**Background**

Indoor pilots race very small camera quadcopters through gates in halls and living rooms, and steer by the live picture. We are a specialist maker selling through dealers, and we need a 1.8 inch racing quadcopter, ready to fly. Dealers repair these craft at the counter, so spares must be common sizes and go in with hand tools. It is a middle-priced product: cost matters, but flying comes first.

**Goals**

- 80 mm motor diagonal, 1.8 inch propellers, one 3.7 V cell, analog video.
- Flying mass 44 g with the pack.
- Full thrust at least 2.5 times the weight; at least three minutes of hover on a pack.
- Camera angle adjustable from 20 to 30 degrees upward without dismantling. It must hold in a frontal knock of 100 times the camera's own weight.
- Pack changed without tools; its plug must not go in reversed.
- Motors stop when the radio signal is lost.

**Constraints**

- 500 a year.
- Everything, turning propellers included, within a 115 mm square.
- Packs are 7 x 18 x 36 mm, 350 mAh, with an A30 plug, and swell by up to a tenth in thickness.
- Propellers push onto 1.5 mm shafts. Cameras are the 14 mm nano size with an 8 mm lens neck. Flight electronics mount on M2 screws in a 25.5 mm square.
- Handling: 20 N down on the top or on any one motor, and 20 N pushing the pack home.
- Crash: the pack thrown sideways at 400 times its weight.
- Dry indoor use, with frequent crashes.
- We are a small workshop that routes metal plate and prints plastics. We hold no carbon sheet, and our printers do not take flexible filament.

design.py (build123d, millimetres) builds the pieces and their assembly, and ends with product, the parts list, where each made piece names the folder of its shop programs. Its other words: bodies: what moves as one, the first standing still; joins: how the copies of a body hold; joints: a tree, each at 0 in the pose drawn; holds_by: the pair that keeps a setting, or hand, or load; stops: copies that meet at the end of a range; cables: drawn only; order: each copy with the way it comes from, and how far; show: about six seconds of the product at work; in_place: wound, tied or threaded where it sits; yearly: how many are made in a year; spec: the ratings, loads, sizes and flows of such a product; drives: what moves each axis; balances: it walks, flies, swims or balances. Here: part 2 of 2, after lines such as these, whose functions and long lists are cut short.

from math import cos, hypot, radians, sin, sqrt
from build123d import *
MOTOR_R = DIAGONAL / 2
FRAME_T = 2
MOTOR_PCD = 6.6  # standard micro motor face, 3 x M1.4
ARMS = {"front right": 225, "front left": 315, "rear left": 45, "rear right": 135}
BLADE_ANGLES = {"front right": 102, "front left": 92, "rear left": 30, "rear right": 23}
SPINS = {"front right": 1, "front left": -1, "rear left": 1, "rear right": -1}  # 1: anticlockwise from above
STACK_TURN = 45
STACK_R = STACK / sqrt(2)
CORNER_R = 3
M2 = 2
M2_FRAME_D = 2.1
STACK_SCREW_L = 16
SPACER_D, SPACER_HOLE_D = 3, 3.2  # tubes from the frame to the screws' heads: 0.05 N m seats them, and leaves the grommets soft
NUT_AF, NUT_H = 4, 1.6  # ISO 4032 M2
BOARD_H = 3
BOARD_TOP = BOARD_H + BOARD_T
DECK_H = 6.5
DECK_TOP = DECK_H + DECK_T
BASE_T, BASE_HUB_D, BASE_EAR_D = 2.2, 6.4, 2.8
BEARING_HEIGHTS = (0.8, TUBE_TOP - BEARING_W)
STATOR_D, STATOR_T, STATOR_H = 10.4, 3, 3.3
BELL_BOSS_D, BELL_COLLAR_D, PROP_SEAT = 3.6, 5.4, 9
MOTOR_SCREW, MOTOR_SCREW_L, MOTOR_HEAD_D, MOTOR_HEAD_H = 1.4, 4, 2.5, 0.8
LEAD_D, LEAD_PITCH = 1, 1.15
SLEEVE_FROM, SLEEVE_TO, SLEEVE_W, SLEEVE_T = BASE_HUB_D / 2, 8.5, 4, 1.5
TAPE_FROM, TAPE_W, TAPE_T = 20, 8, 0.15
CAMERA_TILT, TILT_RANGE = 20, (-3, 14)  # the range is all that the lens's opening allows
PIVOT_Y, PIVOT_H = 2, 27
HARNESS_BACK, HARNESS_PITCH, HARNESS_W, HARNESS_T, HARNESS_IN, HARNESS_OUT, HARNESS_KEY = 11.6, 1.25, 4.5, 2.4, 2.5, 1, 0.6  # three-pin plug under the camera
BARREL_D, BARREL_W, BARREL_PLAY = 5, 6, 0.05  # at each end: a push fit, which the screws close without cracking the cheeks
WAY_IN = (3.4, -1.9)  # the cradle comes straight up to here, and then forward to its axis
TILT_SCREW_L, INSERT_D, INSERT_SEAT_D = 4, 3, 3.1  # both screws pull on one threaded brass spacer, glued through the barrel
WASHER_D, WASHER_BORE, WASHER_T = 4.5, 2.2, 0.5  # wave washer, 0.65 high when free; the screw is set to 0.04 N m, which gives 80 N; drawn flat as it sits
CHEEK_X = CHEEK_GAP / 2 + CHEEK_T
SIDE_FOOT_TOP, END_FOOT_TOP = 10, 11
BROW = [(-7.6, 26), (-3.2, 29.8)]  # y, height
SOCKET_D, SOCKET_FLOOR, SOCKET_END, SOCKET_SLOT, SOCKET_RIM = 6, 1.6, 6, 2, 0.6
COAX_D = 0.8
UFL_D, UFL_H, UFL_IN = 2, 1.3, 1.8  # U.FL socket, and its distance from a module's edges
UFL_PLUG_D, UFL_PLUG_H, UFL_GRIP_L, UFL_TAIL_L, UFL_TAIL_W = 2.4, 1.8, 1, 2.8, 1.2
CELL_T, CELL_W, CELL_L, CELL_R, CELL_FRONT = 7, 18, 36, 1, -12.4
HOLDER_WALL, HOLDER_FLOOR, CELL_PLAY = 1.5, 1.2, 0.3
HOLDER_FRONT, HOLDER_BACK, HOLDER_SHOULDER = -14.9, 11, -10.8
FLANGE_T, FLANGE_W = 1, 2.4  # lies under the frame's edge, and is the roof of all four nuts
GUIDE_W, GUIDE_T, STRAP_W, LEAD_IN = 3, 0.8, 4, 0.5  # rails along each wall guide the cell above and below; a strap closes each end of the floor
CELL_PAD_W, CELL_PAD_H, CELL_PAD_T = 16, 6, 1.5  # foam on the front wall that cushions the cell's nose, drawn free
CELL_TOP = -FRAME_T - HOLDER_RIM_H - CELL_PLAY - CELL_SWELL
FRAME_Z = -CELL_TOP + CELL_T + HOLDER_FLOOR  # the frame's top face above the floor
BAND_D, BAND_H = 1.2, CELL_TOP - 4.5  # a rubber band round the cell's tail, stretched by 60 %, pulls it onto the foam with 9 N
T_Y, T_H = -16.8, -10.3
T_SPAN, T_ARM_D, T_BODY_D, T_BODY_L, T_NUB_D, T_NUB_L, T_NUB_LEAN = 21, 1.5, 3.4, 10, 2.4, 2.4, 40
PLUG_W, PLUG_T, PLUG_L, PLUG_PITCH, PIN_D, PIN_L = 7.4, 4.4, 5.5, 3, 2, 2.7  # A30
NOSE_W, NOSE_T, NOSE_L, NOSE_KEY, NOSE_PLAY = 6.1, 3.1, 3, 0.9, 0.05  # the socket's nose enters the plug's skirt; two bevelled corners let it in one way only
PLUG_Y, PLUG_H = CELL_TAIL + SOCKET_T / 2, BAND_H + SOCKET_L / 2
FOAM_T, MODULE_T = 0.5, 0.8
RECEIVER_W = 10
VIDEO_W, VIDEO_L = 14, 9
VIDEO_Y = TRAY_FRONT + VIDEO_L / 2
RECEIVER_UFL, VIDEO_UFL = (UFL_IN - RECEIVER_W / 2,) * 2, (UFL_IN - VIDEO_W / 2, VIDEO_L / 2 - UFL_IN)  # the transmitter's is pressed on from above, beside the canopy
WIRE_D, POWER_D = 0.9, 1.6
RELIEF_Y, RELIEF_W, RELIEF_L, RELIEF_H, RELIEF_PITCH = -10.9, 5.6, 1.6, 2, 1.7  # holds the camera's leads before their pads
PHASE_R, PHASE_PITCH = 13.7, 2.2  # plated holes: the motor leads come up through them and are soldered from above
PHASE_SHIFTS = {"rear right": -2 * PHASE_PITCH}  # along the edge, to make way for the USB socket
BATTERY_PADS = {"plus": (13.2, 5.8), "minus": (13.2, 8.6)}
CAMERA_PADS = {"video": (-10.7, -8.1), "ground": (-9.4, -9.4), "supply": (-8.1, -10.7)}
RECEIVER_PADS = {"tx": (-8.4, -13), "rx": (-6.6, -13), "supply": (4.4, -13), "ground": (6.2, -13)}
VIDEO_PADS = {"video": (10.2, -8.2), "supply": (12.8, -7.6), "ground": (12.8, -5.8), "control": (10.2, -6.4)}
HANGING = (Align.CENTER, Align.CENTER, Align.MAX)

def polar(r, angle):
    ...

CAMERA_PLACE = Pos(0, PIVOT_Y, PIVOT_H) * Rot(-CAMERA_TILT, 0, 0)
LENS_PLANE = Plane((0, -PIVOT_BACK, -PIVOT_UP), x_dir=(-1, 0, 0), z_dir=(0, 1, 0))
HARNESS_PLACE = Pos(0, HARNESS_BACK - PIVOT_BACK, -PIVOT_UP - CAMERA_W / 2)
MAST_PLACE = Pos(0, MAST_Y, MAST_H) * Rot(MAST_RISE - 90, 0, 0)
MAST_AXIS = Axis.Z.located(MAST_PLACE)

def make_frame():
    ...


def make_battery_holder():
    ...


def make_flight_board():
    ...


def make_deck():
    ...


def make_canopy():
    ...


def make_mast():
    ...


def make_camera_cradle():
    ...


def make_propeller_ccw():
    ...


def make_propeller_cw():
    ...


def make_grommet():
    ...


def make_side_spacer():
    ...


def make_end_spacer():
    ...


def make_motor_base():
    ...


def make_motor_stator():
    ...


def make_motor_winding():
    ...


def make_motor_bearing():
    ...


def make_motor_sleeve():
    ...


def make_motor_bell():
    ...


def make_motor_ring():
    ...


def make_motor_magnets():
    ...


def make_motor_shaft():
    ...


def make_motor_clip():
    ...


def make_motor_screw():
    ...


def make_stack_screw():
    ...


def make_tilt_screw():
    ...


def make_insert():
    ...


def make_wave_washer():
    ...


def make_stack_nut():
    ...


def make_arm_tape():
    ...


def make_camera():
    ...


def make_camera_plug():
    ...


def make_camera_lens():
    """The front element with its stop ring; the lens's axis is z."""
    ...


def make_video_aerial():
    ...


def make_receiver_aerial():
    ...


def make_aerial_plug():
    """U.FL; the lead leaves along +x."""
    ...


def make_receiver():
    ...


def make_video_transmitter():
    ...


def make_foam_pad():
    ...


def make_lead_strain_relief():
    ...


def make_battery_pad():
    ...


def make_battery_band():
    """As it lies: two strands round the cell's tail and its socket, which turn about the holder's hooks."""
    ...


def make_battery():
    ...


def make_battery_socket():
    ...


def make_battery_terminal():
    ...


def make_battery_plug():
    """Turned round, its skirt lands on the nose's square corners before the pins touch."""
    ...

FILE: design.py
def make_plug_pin():
    with BuildPart() as pin:
        with Locations((0, 0, PLUG_L)):
            Cylinder(PIN_D / 2, PLUG_L - NOSE_L + PIN_L, align=HANGING)
        chamfer(pin.edges().group_by(Axis.Z)[0], 0.3)
    return pin.part


# ---- places
TOP = Pos(0, 0, FRAME_Z)
STACK_PLACE = TOP * Rot(0, 0, STACK_TURN)
ARM_PLACES = [TOP * Rot(0, 0, angle) for angle in ARMS.values()]
MOTOR_PLACES = [arm * Pos(MOTOR_R, 0, 0) for arm in ARM_PLACES]
ROTOR_PLACES = [TOP * Pos(*polar(MOTOR_R, ARMS[name])) * Rot(0, 0, BLADE_ANGLES[name]) for name in ARMS]
CORNER_PLACES = [TOP * Rot(0, 0, 90 * k) * Pos(STACK_R, 0, 0) for k in range(4)]
RECEIVER_PLACE = STACK_PLACE * Pos(0, 0, FOAM_T - FRAME_T)
VIDEO_PLACE = TOP * Pos(0, VIDEO_Y, DECK_TOP + FOAM_T)
PLUG_PLACE = TOP * Pos(0, PLUG_Y, PLUG_H)
UFL_PLACES = [module * Pos(*socket, MODULE_T + UFL_H) * Rot(0, 0, turn) for module, socket, turn in ((RECEIVER_PLACE, RECEIVER_UFL, -115), (VIDEO_PLACE, VIDEO_UFL, -120))]

if __name__ == "__main__":
    base, stator, winding, bearing, sleeve = make_motor_base(), make_motor_stator(), make_motor_winding(), make_motor_bearing(), make_motor_sleeve()
    bell, ring, magnets, shaft, clip = make_motor_bell(), make_motor_ring(), make_motor_magnets(), make_motor_shaft(), make_motor_clip()
    ccw, cw, grommet, tape, foam = make_propeller_ccw(), make_propeller_cw(), make_grommet(), make_arm_tape(), make_foam_pad()
    stack_screw, side_spacer, end_spacer, nut = make_stack_screw(), make_side_spacer(), make_end_spacer(), make_stack_nut()
    motor_screw, tilt_screw, aerial_plug = make_motor_screw(), make_tilt_screw(), make_aerial_plug()
    washer, terminal, pin = make_wave_washer(), make_battery_terminal(), make_plug_pin()
    assembly = Compound(children=[
        TOP * make_frame(),  # Frame-1
        TOP * make_battery_holder(),  # Battery holder-1
        STACK_PLACE * Pos(0, 0, BOARD_H) * make_flight_board(),  # Flight board-1
        TOP * Pos(0, 0, DECK_H) * make_deck(),  # Deck-1
        TOP * make_canopy(),  # Canopy-1
        TOP * MAST_PLACE * make_mast(),  # Mast-1
        TOP * MAST_PLACE * make_video_aerial(),  # Video aerial-1
        TOP * CAMERA_PLACE * make_camera_cradle(),  # Camera cradle-1
        TOP * CAMERA_PLACE * make_camera(),  # Camera-1
        TOP * CAMERA_PLACE * LENS_PLANE.location * make_camera_lens(),  # Camera lens-1
        TOP * CAMERA_PLACE * HARNESS_PLACE * make_camera_plug(),  # Camera plug-1
        *[TOP * CAMERA_PLACE * Rot(0, 90 * side, 0) * Pos(0, 0, CHEEK_X + WASHER_T) * tilt_screw for side in (1, -1)],  # Tilt screw
        *[TOP * CAMERA_PLACE * Rot(0, 90 * side, 0) * Pos(0, 0, CHEEK_X) * washer for side in (1, -1)],  # Wave washer
        TOP * CAMERA_PLACE * Rot(0, 90, 0) * make_insert(),  # Insert-1
        *[place * grommet for place in CORNER_PLACES],  # Grommet
        *[place * side_spacer for place in CORNER_PLACES[0::2]],  # Side spacer
        *[place * end_spacer for place in CORNER_PLACES[1::2]],  # End spacer
        *[place * Pos(0, 0, h) * stack_screw for place, h in zip(CORNER_PLACES, 2 * (SIDE_FOOT_TOP, END_FOOT_TOP))],  # Stack screw
        *[place * Pos(0, 0, -FRAME_T - FLANGE_T - NUT_H) * Rot(0, 0, turn) * nut for place, turn in zip(CORNER_PLACES, 2 * (30, 0))],  # Stack nut
        *[place * base for place in MOTOR_PLACES],  # Motor base
        *[place * stator for place in MOTOR_PLACES],  # Motor stator
        *[place * winding for place in MOTOR_PLACES],  # Motor winding
        *[place * sleeve for place in MOTOR_PLACES],  # Motor lead sleeve
        *[place * Pos(0, 0, h) * bearing for place in MOTOR_PLACES for h in BEARING_HEIGHTS],  # Motor bearing
        *[place * Rot(0, 0, 36) * bell for place in ROTOR_PLACES],  # Motor bell
        *[place * ring for place in ROTOR_PLACES],  # Motor ring
        *[place * magnets for place in ROTOR_PLACES],  # Motor magnets
        *[place * shaft for place in ROTOR_PLACES],  # Motor shaft
        *[place * clip for place in ROTOR_PLACES],  # Motor clip
        *[place * Pos(*polar(MOTOR_PCD / 2, 120 * k), -FRAME_T) * Rot(180, 0, 0) * motor_screw for place in MOTOR_PLACES for k in range(3)],  # Motor screw
        *[place * Pos(0, 0, PROP_SEAT) * ccw for place in ROTOR_PLACES[0::2]],  # Propeller CCW
        *[place * Pos(0, 0, PROP_SEAT) * cw for place in ROTOR_PLACES[1::2]],  # Propeller CW
        *[place * Pos(TAPE_FROM, 0, 0) * tape for place in ARM_PLACES],  # Arm tape
        *[place * Pos(0, 0, -FOAM_T) * foam for place in (TOP * Pos(0, 0, FOAM_T - FRAME_T), VIDEO_PLACE)],  # Foam pad
        TOP * Pos(0, RELIEF_Y, BOARD_TOP) * make_lead_strain_relief(),  # Lead strain relief-1
        RECEIVER_PLACE * make_receiver(),  # Receiver-1
        VIDEO_PLACE * make_video_transmitter(),  # Video transmitter-1
        TOP * Pos(0, T_Y, T_H) * make_receiver_aerial(),  # Receiver aerial-1
        *[place * aerial_plug for place in UFL_PLACES],  # Aerial plug
        TOP * Pos(0, HOLDER_FRONT + HOLDER_WALL, CELL_TOP - CELL_T / 2) * make_battery_pad(),  # Battery pad-1
        TOP * Pos(0, 0, BAND_H) * make_battery_band(),  # Battery band-1
        TOP * make_battery(),  # Battery-1
        PLUG_PLACE * make_battery_socket(),  # Battery socket-1
        *[PLUG_PLACE * Pos(side * PLUG_PITCH / 2, 0, 0) * terminal for side in (1, -1)],  # Battery terminal
        PLUG_PLACE * make_battery_plug(),  # Battery plug-1
        *[PLUG_PLACE * Pos(side * PLUG_PITCH / 2, 0, 0) * pin for side in (1, -1)],  # Plug pin
    ])


# ---- wiring
def at(place, point):
    return (place * Pos(*point)).position


def wire(d, colour, points, first=None, last=None, start_on="frame"):
    """A wire through points, leaving the first and reaching the last in the given directions."""
    ways = [(points[min(k + 1, len(points) - 1)] - p).normalized() + (p - points[max(k - 1, 0)]).normalized() if 0 < k < len(points) - 1 else None
            for k, p in enumerate(points)]
    ways[0], ways[-1] = Vector(first) if first else points[1] - points[0], Vector(last) if last else points[-1] - points[-2]
    listed = lambda v: [round(c, 3) for c in v]
    return {"d": d, "finish": f"{colour} rubber",
            "through": [[start_on if k == 0 else "frame", listed(p), listed(way.normalized())] for k, (p, way) in enumerate(zip(points, ways))]}


def route(place, *points):
    return [at(place, p) for p in points]


def on_pad(pad, d=WIRE_D):
    return at(STACK_PLACE, (*pad, BOARD_TOP + d / 2))


def motor_lead(name, arm, k):
    """Along the arm under its tape, and up into its hole in the board."""
    y, h, hole = k * LEAD_PITCH, LEAD_D / 2, PHASE_SHIFTS.get(name, 0) + k * PHASE_PITCH
    return wire(LEAD_D, "black", route(arm, (MOTOR_R - SLEEVE_TO, y, SLEEVE_T / 2), (TAPE_FROM + TAPE_W + 0.5, y, h), (TAPE_FROM + TAPE_W / 2, y, h), (TAPE_FROM, y, h),
                                       (PHASE_R, hole, BOARD_H)), last=at(arm, (-0.8, (hole - y) / 8, 1)) - at(arm, (0, 0, 0)))


def receiver_wire(name, colour, x, *way):
    """From the board's front left edge in underneath it, to the receiver's pad at x; the ground wire hangs from a plated hole."""
    start = at(STACK_PLACE, (*RECEIVER_PADS[name], BOARD_H)) if name == "ground" else on_pad(RECEIVER_PADS[name])
    return wire(WIRE_D, colour, [start, *route(TOP, *way), at(RECEIVER_PLACE, (x, 0.8 - RECEIVER_W / 2, MODULE_T + WIRE_D / 2))])


def coaxial_lead(plug, way, end, last=None):
    start = (UFL_TAIL_L, 0, UFL_PLUG_H - UFL_GRIP_L - UFL_TAIL_W / 2)
    return wire(COAX_D, "black", [at(plug, start), *route(TOP, *way), end], first=Plane(plug).x_dir, last=last)


def camera_wire(name, colour, pin, *way):
    """With slack for the tilt, and for lifting the canopy far enough to pull the plug."""
    start = at(TOP * CAMERA_PLACE * HARNESS_PLACE, (pin * HARNESS_PITCH, 0, -HARNESS_OUT))
    return wire(WIRE_D, colour, [start, *route(TOP, *way, (pin * RELIEF_PITCH, RELIEF_Y, BOARD_TOP + WIRE_D)), on_pad(CAMERA_PADS[name])], first=(0, -sin(radians(CAMERA_TILT)), -cos(radians(CAMERA_TILT))), start_on="camera")


def video_wire(name, colour, y, *way):
    return wire(WIRE_D, colour, [at(VIDEO_PLACE, (VIDEO_W / 2 - 1, y, MODULE_T + WIRE_D / 2)), *route(TOP, *way), on_pad(VIDEO_PADS[name])])


def battery_lead(name, colour, x, *way):
    return wire(POWER_D, colour, [*route(TOP, (x, PLUG_Y, PLUG_H + PLUG_L), *way), on_pad(BATTERY_PADS[name], POWER_D)], first=(x / 5, 0.1, 1))


def copies(name, count):
    return [f"{name}-{k + 1}" for k in range(count)]


MOTOR = "brushless outrunner motor 1003, 20000 KV, 3.7 V 5 A, shaft 1.5"
BATTERY = "lithium polymer flight battery 701836, 3.7 V, 350 mAh, 75 C, A30 socket"
LOCKED = "with nylon thread-locking patch"
PLUG = "A30 battery plug, keyed, 15 A, 25 A peak"
PROPELLER = "three-blade propeller 45 mm for a 1.5 shaft"
CAMERA = "analog nano FPV camera 14 x 14, 5 V 0.5 W"
FIXED = ("Motor base", "Motor stator", "Motor winding", "Motor lead sleeve")
TURNING = ("Motor bell", "Motor ring", "Motor magnets", "Motor shaft", "Motor clip")
PROPELLERS = ["Propeller CCW-1", "Propeller CW-1", "Propeller CCW-2", "Propeller CW-2"]
ROTORS = [f"{name} rotor" for name in ARMS]
PRINTED = {"material": "PETG", "finish": "#17171a plastic"}
PIVOT = list(at(TOP, (0, PIVOT_Y, PIVOT_H)))
MAST_WAY = list(MAST_AXIS.direction)
CAMERA_DOWN = list(-Plane(CAMERA_PLACE).z_dir)
UP, DOWN = [0, 0, 1], [0, 0, -1]

product = {
    "name": "1.8 inch toothpick FPV quadcopter",
    "yearly": 500,
    "pieces": {
        "Frame": {"folder": "frame", "material": "carbon fibre", "finish": "black plastic"},  # bought in ready cut, with its fibres along the arms
        "Battery holder": {"folder": "battery_holder", **PRINTED},
        "Deck": {"folder": "deck", **PRINTED},
        "Canopy": {"folder": "canopy", **PRINTED},
        "Mast": {"folder": "mast", "material": "TPU", "finish": "#17171a plastic"},
        "Camera cradle": {"folder": "camera_cradle", **PRINTED},
        "Flight board": {"folder": "flight_board", "material": "FR4", "finish": "black plastic"},
        "Propeller CCW": {"bought": f"{PROPELLER}, anticlockwise", "material": "PC", "finish": "clear grey", "grams": 0.26},
        "Propeller CW": {"bought": f"{PROPELLER}, clockwise", "material": "PC", "finish": "clear grey", "grams": 0.26},
        "Grommet": {"bought": "flight controller damping grommet, M3 size, 70 Shore A", "material": "silicone", "finish": "#d8362f rubber", "grams": 0.11},
        "Side spacer": {"bought": f"spacer tube {SPACER_D} x {M2_FRAME_D} x {SIDE_FOOT_TOP}", "material": "aluminium 6061", "finish": "aluminium", "grams": 0.1},
        "End spacer": {"bought": f"spacer tube {SPACER_D} x {M2_FRAME_D} x {END_FOOT_TOP}", "material": "aluminium 6061", "finish": "aluminium", "grams": 0.11},
        "Motor base": {"bought": MOTOR, "material": "aluminium 7075", "finish": "black anodised", "grams": 0.3,
                       "threads": [{"male": False, "d": MOTOR_SCREW, "pitch": 0.3, "from": [*polar(MOTOR_PCD / 2, 120 * k), 0], "to": [*polar(MOTOR_PCD / 2, 120 * k), BASE_T]} for k in range(3)]},
        "Motor stator": {"bought": MOTOR, "material": "silicon steel", "finish": "blackened steel", "grams": 0.75},
        "Motor winding": {"bought": MOTOR, "material": "copper", "finish": "copper", "grams": 0.45},
        "Motor lead sleeve": {"bought": MOTOR, "material": "heat-shrink tube", "finish": "black rubber", "grams": 0.1},
        "Motor bearing": {"bought": MOTOR, "material": "bearing steel", "finish": "steel", "grams": 0.08},
        "Motor bell": {"bought": MOTOR, "material": "aluminium 7075", "finish": "black anodised", "grams": 0.27},
        "Motor ring": {"bought": MOTOR, "material": "steel", "finish": "#2c2c30 paint", "grams": 0.5},
        "Motor magnets": {"bought": MOTOR, "material": "neodymium", "finish": "nickel", "grams": 0.6},
        "Motor shaft": {"bought": MOTOR, "material": "stainless steel 420", "finish": "stainless steel", "grams": 0.19},
        "Motor clip": {"bought": MOTOR, "material": "spring steel", "finish": "blackened steel", "grams": 0.01},
        "Motor screw": {"bought": f"pan head screw M1.4 x 4, cross recess, {LOCKED}", "material": "steel", "finish": "blackened steel", "grams": 0.07,
                        "threads": [{"male": True, "d": MOTOR_SCREW, "pitch": 0.3, "from": [0, 0, 0], "to": [0, 0, -MOTOR_SCREW_L]}]},
        "Stack screw": {"bought": f"ISO4762 M2x{STACK_SCREW_L} {LOCKED}", "finish": "blackened steel"},
        "Tilt screw": {"bought": f"ISO4762 M2x{TILT_SCREW_L} {LOCKED}", "finish": "blackened steel"},
        "Insert": {"bought": f"round knurled spacer M2 x {BARREL_W}, {INSERT_D} across, threaded through", "material": "brass", "finish": "brass", "grams": 0.2,
                   "threads": [{"male": False, "d": M2, "pitch": 0.4, "from": [0, 0, -BARREL_W / 2], "to": [0, 0, BARREL_W / 2]}]},
        "Wave washer": {"bought": "wave spring washer 2.2 x 4.5 x 0.3, one bow, 0.65 free, 80 N at 0.5", "material": "spring steel", "finish": "blackened steel", "grams": 0.03},
        "Stack nut": {"bought": "ISO4032 M2", "finish": "blackened steel"},
        "Arm tape": {"bought": "acetate cloth tape 8 mm", "material": "fabric", "finish": "#2a2928 rubber", "grams": 0.03},
        "Foam pad": {"bought": "double-sided foam tape pad 9 x 9 x 0.5", "material": "foam", "finish": "dark grey rubber", "grams": 0.02},
        "Lead strain relief": {"bought": "bead of neutral-cure silicone adhesive", "material": "silicone", "finish": "black rubber", "grams": 0.03},
        "Battery pad": {"bought": f"self-adhesive foam pad {CELL_PAD_W} x {CELL_PAD_H} x {CELL_PAD_T}", "material": "foam", "finish": "dark grey rubber", "grams": 0.02},
        "Battery band": {"bought": "silicone rubber battery band, 32 across, cord 1.5, 60 Shore A", "material": "silicone", "finish": "black rubber", "grams": 0.2},
        "Camera": {"bought": CAMERA, "material": "ABS", "finish": "#1b1b1e plastic", "grams": 1.6},
        "Camera lens": {"bought": CAMERA, "material": "glass", "finish": "#26243a paint", "grams": 0.2},
        "Camera plug": {"bought": "three-pin 1.25 mm plug with crimped leads", "material": "PA6", "finish": "white plastic", "grams": 0.05},
        "Receiver": {"bought": "2.4 GHz ExpressLRS nano receiver module, 5 V 0.3 W", "material": "FR4", "finish": "black plastic", "grams": 0.45},
        "Receiver aerial": {"bought": "2.4 GHz micro T antenna with U.FL lead", "material": "rubber", "finish": "black rubber", "grams": 0.4},
        "Video transmitter": {"bought": "5.8 GHz analog video transmitter module, 25 to 100 mW output, 5 V 1 W", "material": "FR4", "finish": "black plastic", "grams": 0.9},
        "Video aerial": {"bought": "5.8 GHz whip antenna with U.FL lead", "material": "copper", "finish": "steel", "grams": 0.2},
        "Aerial plug": {"bought": "U.FL plug, crimped on its antenna's lead", "material": "brass", "finish": "gold", "grams": 0.03},
        "Battery": {"bought": BATTERY, "material": "foil pouch, lithium polymer", "finish": "#1c1c1e plastic", "grams": 9.2},
        "Battery socket": {"bought": BATTERY, "material": "PA6", "finish": "white plastic", "grams": 0.15},
        "Battery terminal": {"bought": BATTERY, "material": "brass", "finish": "gold", "grams": 0.06},
        "Battery plug": {"bought": PLUG, "material": "PA6", "finish": "white plastic", "grams": 0.1},
        "Plug pin": {"bought": PLUG, "material": "brass", "finish": "gold", "grams": 0.13}},
    "bodies": {
        "frame": ["Frame-1"],
        **{rotor: [*[f"{part}-{k + 1}" for part in TURNING], PROPELLERS[k]] for k, rotor in enumerate(ROTORS)},
        "camera": ["Camera cradle-1", "Camera-1", "Camera lens-1", "Camera plug-1", "Insert-1", *copies("Tilt screw", 2), *copies("Wave washer", 2)]},
    "joins": [
        *[[propeller, f"Motor shaft-{k + 1}", "press"] for k, propeller in enumerate(PROPELLERS)],
        *[[tape, "Frame-1", "glue"] for tape in copies("Arm tape", 4)],
        ["Foam pad-1", "Battery holder-1", "glue"], ["Receiver-1", "Foam pad-1", "glue"],
        ["Foam pad-2", "Deck-1", "glue"], ["Video transmitter-1", "Foam pad-2", "glue"],
        ["Camera-1", "Camera cradle-1", "snap"], ["Receiver aerial-1", "Battery holder-1", "snap"],
        ["Insert-1", "Camera cradle-1", "glue"],  # with epoxy; the knurl that keys it is not drawn
        ["Aerial plug-1", "Receiver-1", "press"], ["Aerial plug-2", "Video transmitter-1", "press"],
        ["Camera plug-1", "Camera-1", "press"],  # held by its sprung contacts and a friction latch
        ["Lead strain relief-1", "Flight board-1", "glue"],
        ["Mast-1", "Canopy-1", "snap"], ["Video aerial-1", "Mast-1", "press"],
        ["Battery pad-1", "Battery holder-1", "glue"],
        ["Battery band-1", "Battery holder-1", "tie"], ["Battery band-1", "Battery-1", "tie"],
        ["Battery socket-1", "Battery-1", "glue"],  # the pack is sold with its socket, soldered to the tabs and taped on
        *[[inner, outer, "press"] for pin, terminal in zip(copies("Plug pin", 2), copies("Battery terminal", 2))  # contacts are moulded into their housings, and mate by spring
          for inner, outer in ((pin, "Battery plug-1"), (pin, terminal), (terminal, "Battery socket-1"))]],
    "joints": [
        *[{"name": rotor, "type": "hinge", "on": "frame", "moves": rotor, "at": list(at(place, (0, 0, STATOR_H))), "axis": UP} for rotor, place in zip(ROTORS, MOTOR_PLACES)],
        {"name": "camera tilt", "type": "hinge", "on": "frame", "moves": "camera", "at": PIVOT, "axis": [-1, 0, 0], "range": list(TILT_RANGE),
         "holds_by": ["Wave washer-1", "Canopy-1"]}],
    "stops": [{"joint": "camera tilt", "at": end, "between": ["Camera-1", "Canopy-1"]} for end in TILT_RANGE],
    # 20000 KV gives 0.48 mN m an ampere: 3 A steady and 5 A peak, less 0.5 A idle; at 5 A the propeller turns 34000 rpm and lifts 37 g
    "drives": [{"joint": rotor, "by": [f"Motor stator-{k + 1}", f"Motor magnets-{k + 1}"], "rated": 0.0012, "peak": 0.0021, "speed": 204000, "brake": False}
               for k, rotor in enumerate(ROTORS)],
    "balances": True,
    # Rails
    #   cell, 3.0 to 4.35 V, 26 A at most: A30 plug and two short 20 AWG leads to the flight board, where a 1 milliohm shunt measures it; 13 A steady, 21 A peak;
    #     a flight pack has no fuse or protection chip, and is charged off the craft; the controller warns at 3.3 V and eases the throttle when the sum passes 22 A
    #   5 V, 0.8 A, from the board's step-up converter (from USB on the bench): camera 0.1 A, receiver 0.06 A
    #   switched 5 V: video transmitter 0.2 A; off on USB and after 30 s on the ground, in which it warms by 30 C
    #   3.3 V, 0.5 A, from the board's regulator: controller, gyro, on-screen display and current amplifier, 0.15 A
    # Drivers and inputs
    #   each motor: its own speed controller under the board's nearest edge (three 5 A half bridges), by three 28 AWG leads along the arm, 5 A at full throttle;
    #     the rotor's angle is read from the idle phase, and the bridges brake it, so there is no encoder or brake;
    #     no motor's own current is measured: a blocked one would draw 9 A, so its controller starts at low duty and cuts off when the back EMF is missing
    #   camera: 5 V, ground and video to the on-screen display; video transmitter: 5 V, ground, video and control, and a coaxial lead up the mast
    #   receiver: 5 V, ground and the controller's UART 1, and a coaxial lead to the aerial under the nose; gyro: on the board, by SPI
    #   stop: the radio's arming switch or a lost signal turns all bridges off; pulling the plug isolates the craft
    "cables": [
        battery_lead("plus", "#d2404a", PLUG_PITCH / 2, (3.5, 25.9, -0.1), (9.8, 23.3, 2.4), (11.1, 20, 4), (9.7, 16.5, 5.1)),
        battery_lead("minus", "black", -PLUG_PITCH / 2, (-1.2, 26.9, 1.4), (1.4, 26.4, 4.6), (4.1, 24, 5.9), (5.1, 20.4, 5.8)),
        *[motor_lead(name, arm, k) for name, arm in zip(ARMS, ARM_PLACES) for k in (-1, 0, 1)],
        receiver_wire("tx", "#4fa596", -0.6, (7.8, -16.3, 5.9), (10.2, -15.8, 3.7), (9.2, -14, 0.9), (3.6, -9.9, 1.2)),
        receiver_wire("rx", "#e8d23c", 0.9, (8.8, -14.9, 6), (11, -14.8, 3.8), (9.8, -13.3, 0.8), (4.2, -8.4, 1.5)),
        receiver_wire("supply", "#d8362f", 2.4, (16.4, -7.2, 5.6), (18.6, -5.8, 3.6), (17, -4.8, 1), (11.4, -4.6, 1)),
        receiver_wire("ground", "black", 3.9, (12, -3.4, 1.4), (9.2, -1.4, 1)),
        camera_wire("video", "#e8d23c", -1, (-2.8, -1.6, 6.4), (-9.8, -0.7, 5.9), (-11, -5.2, 6.1), (-3, -8.3, 6)),
        camera_wire("ground", "black", 0, (-2.1, -1, 5.1), (-8.4, 1.1, 6.2), (-10, -3.7, 9.4), (-1.1, -7.9, 6.6)),
        camera_wire("supply", "#e0602a", 1, (2.9, -1.4, 6.1), (10, 1.3, 6), (12.2, -3.7, 7.6), (2.8, -8.1, 6)),
        video_wire("video", "#e8d23c", 3.2, (8.8, 7.2, 13.1), (11.2, 3.3, 10.4), (12.1, 2.2, 7.3)),
        video_wire("supply", "#d8462a", -3.8, (9.9, 2.4, 10.4), (12.5, 1.6, 8)),
        video_wire("ground", "black", -1.6, (9.2, 3.9, 10.1), (11.1, 3.1, 8.3)),
        video_wire("control", "#4fa596", 0.7, (8.5, 5.9, 10.2), (9.7, 3.1, 7.9)),
        coaxial_lead(UFL_PLACES[0], [(2.8, -11.4, 1.1), (5.4, -16.2, 1), (5.4, -18.8, -2), (3.2, -20.1, -5.7)], at(TOP * Pos(0, T_Y, T_H) * Rot(T_NUB_LEAN, 0, 0), (0, 0, T_NUB_L - 0.3))),
        coaxial_lead(UFL_PLACES[1], [(-7.4, 4.6, 14.1), (-3.5, 6.7, 19.8), (-0.5, 6.7, 23.6), (0, 5.6, 27.5)], at(TOP * MAST_PLACE, (0, 0, SOCKET_FLOOR)), MAST_WAY)],
    "order": [
        {"put": ["Battery holder-1"]},
        *[{"put": [nut], "path": [[0, side * 2.5 * CORNER_R, 0], [0, 0, 10]]} for nut, side in (("Stack nut-2", -1), ("Stack nut-4", 1))],
        {"put": ["Battery pad-1"], "path": [[0, 2 * STRAP_W, 0], [0, 0, 20]]},
        {"put": ["Foam pad-1"], "from": UP, "travel": 10},
        {"put": ["Receiver-1"], "from": UP, "travel": 10},
        {"put": ["Receiver aerial-1"], "path": [[0, 0, 2.6], [0, -15, 0]]},
        {"group": "airframe", "steps": [
            {"put": ["Frame-1"]},
            *[{"put": [*[f"{part}-{k + 1}" for part in FIXED + TURNING], f"Motor bearing-{2 * k + 1}", f"Motor bearing-{2 * k + 2}"], "from": UP, "travel": 15} for k in range(4)],
            {"put": copies("Motor screw", 12), "from": DOWN, "travel": 10}]},
        {"put": ["@airframe"], "from": UP, "travel": 20},
        {"put": ["Aerial plug-1"], "from": UP, "travel": 10},
        {"group": "board", "steps": [{"put": ["Flight board-1"]}, {"put": copies("Grommet", 4), "from": UP, "travel": 10}]},
        {"put": ["@board"], "from": UP, "travel": 20},  # the motor leads are drawn up through their holes and soldered from above, and only then taped down
        {"put": copies("Side spacer", 2) + copies("End spacer", 2), "from": UP, "travel": 15},
        {"put": copies("Arm tape", 4), "in_place": "wound"},
        {"put": ["Lead strain relief-1"], "in_place": "poured"},
        {"put": ["Deck-1"], "from": UP, "travel": 20},
        {"put": ["Foam pad-2"], "from": UP, "travel": 10},
        {"put": ["Video transmitter-1"], "from": UP, "travel": 10},
        {"group": "cradle", "steps": [
            {"put": ["Camera cradle-1"]},
            {"put": ["Insert-1"], "from": [1, 0, 0], "travel": 8},
            {"put": ["Camera-1", "Camera lens-1"], "from": CAMERA_DOWN, "travel": 20},
            {"put": ["Camera plug-1"], "from": CAMERA_DOWN, "travel": 6}]},
        {"group": "hood", "steps": [
            {"put": ["Canopy-1"]},
            {"put": ["@cradle"], "path": [[0, *WAY_IN], [0, 0, -25]]},
            *[{"put": [f"{part}-{k}"], "from": [side, 0, 0], "travel": 15} for k, side in ((1, 1), (2, -1)) for part in ("Wave washer", "Tilt screw")]]},
        {"put": ["@hood"], "from": UP, "travel": 20},
        {"put": copies("Stack screw", 4), "from": UP, "travel": 35},
        {"put": ["Stack nut-1", "Stack nut-3"], "from": DOWN, "travel": 12},
        {"group": "whip", "steps": [{"put": ["Mast-1"]}, {"put": ["Video aerial-1"], "from": [-c for c in MAST_WAY], "travel": 25}]},
        {"put": ["@whip"], "from": MAST_WAY, "travel": 10},  # its plug goes first, through the socket and out of the side window
        {"put": ["Aerial plug-2"], "from": UP, "travel": 30},
        {"put": PROPELLERS, "from": UP, "travel": 15},
        {"put": ["Battery-1", "Battery socket-1", *copies("Battery terminal", 2)], "from": [0, 1, 0], "travel": 45},
        {"put": ["Battery band-1"], "in_place": "wound"},
        {"put": ["Battery plug-1", *copies("Plug pin", 2)], "from": UP, "travel": 8}],
    "show": [
        {"move": {"camera tilt": 13}, "seconds": 1},
        {"move": {rotor: 720 * spin for rotor, spin in zip(ROTORS, SPINS.values())}, "seconds": 1.5},
        {"move": {rotor: 4320 * spin for rotor, spin in zip(ROTORS, SPINS.values())}, "seconds": 3, "steady": True},
        {"move": {"camera tilt": 0}, "seconds": 0.8}],
    "spec": {"grams": 44, "volts": 3.7,
             # a hand on the canopy, on a motor and pushing the cell home, and the cell in a sideways crash at 400 times its weight
             "loads": [{"on": "Canopy-1", "newtons": 20, "way": DOWN, "at": list(at(TOP, (0, 0, BROW[1][1])))},
                       {"on": "Motor base-1", "newtons": 20, "way": DOWN}, {"on": "Battery-1", "newtons": 20, "way": [0, -1, 0]},
                       {"on": "Battery holder-1", "newtons": 40, "way": [1, 0, 0], "at": list(at(TOP, (CELL_W / 2 + CELL_PLAY, 0, CELL_TOP - CELL_T / 2)))}]}}
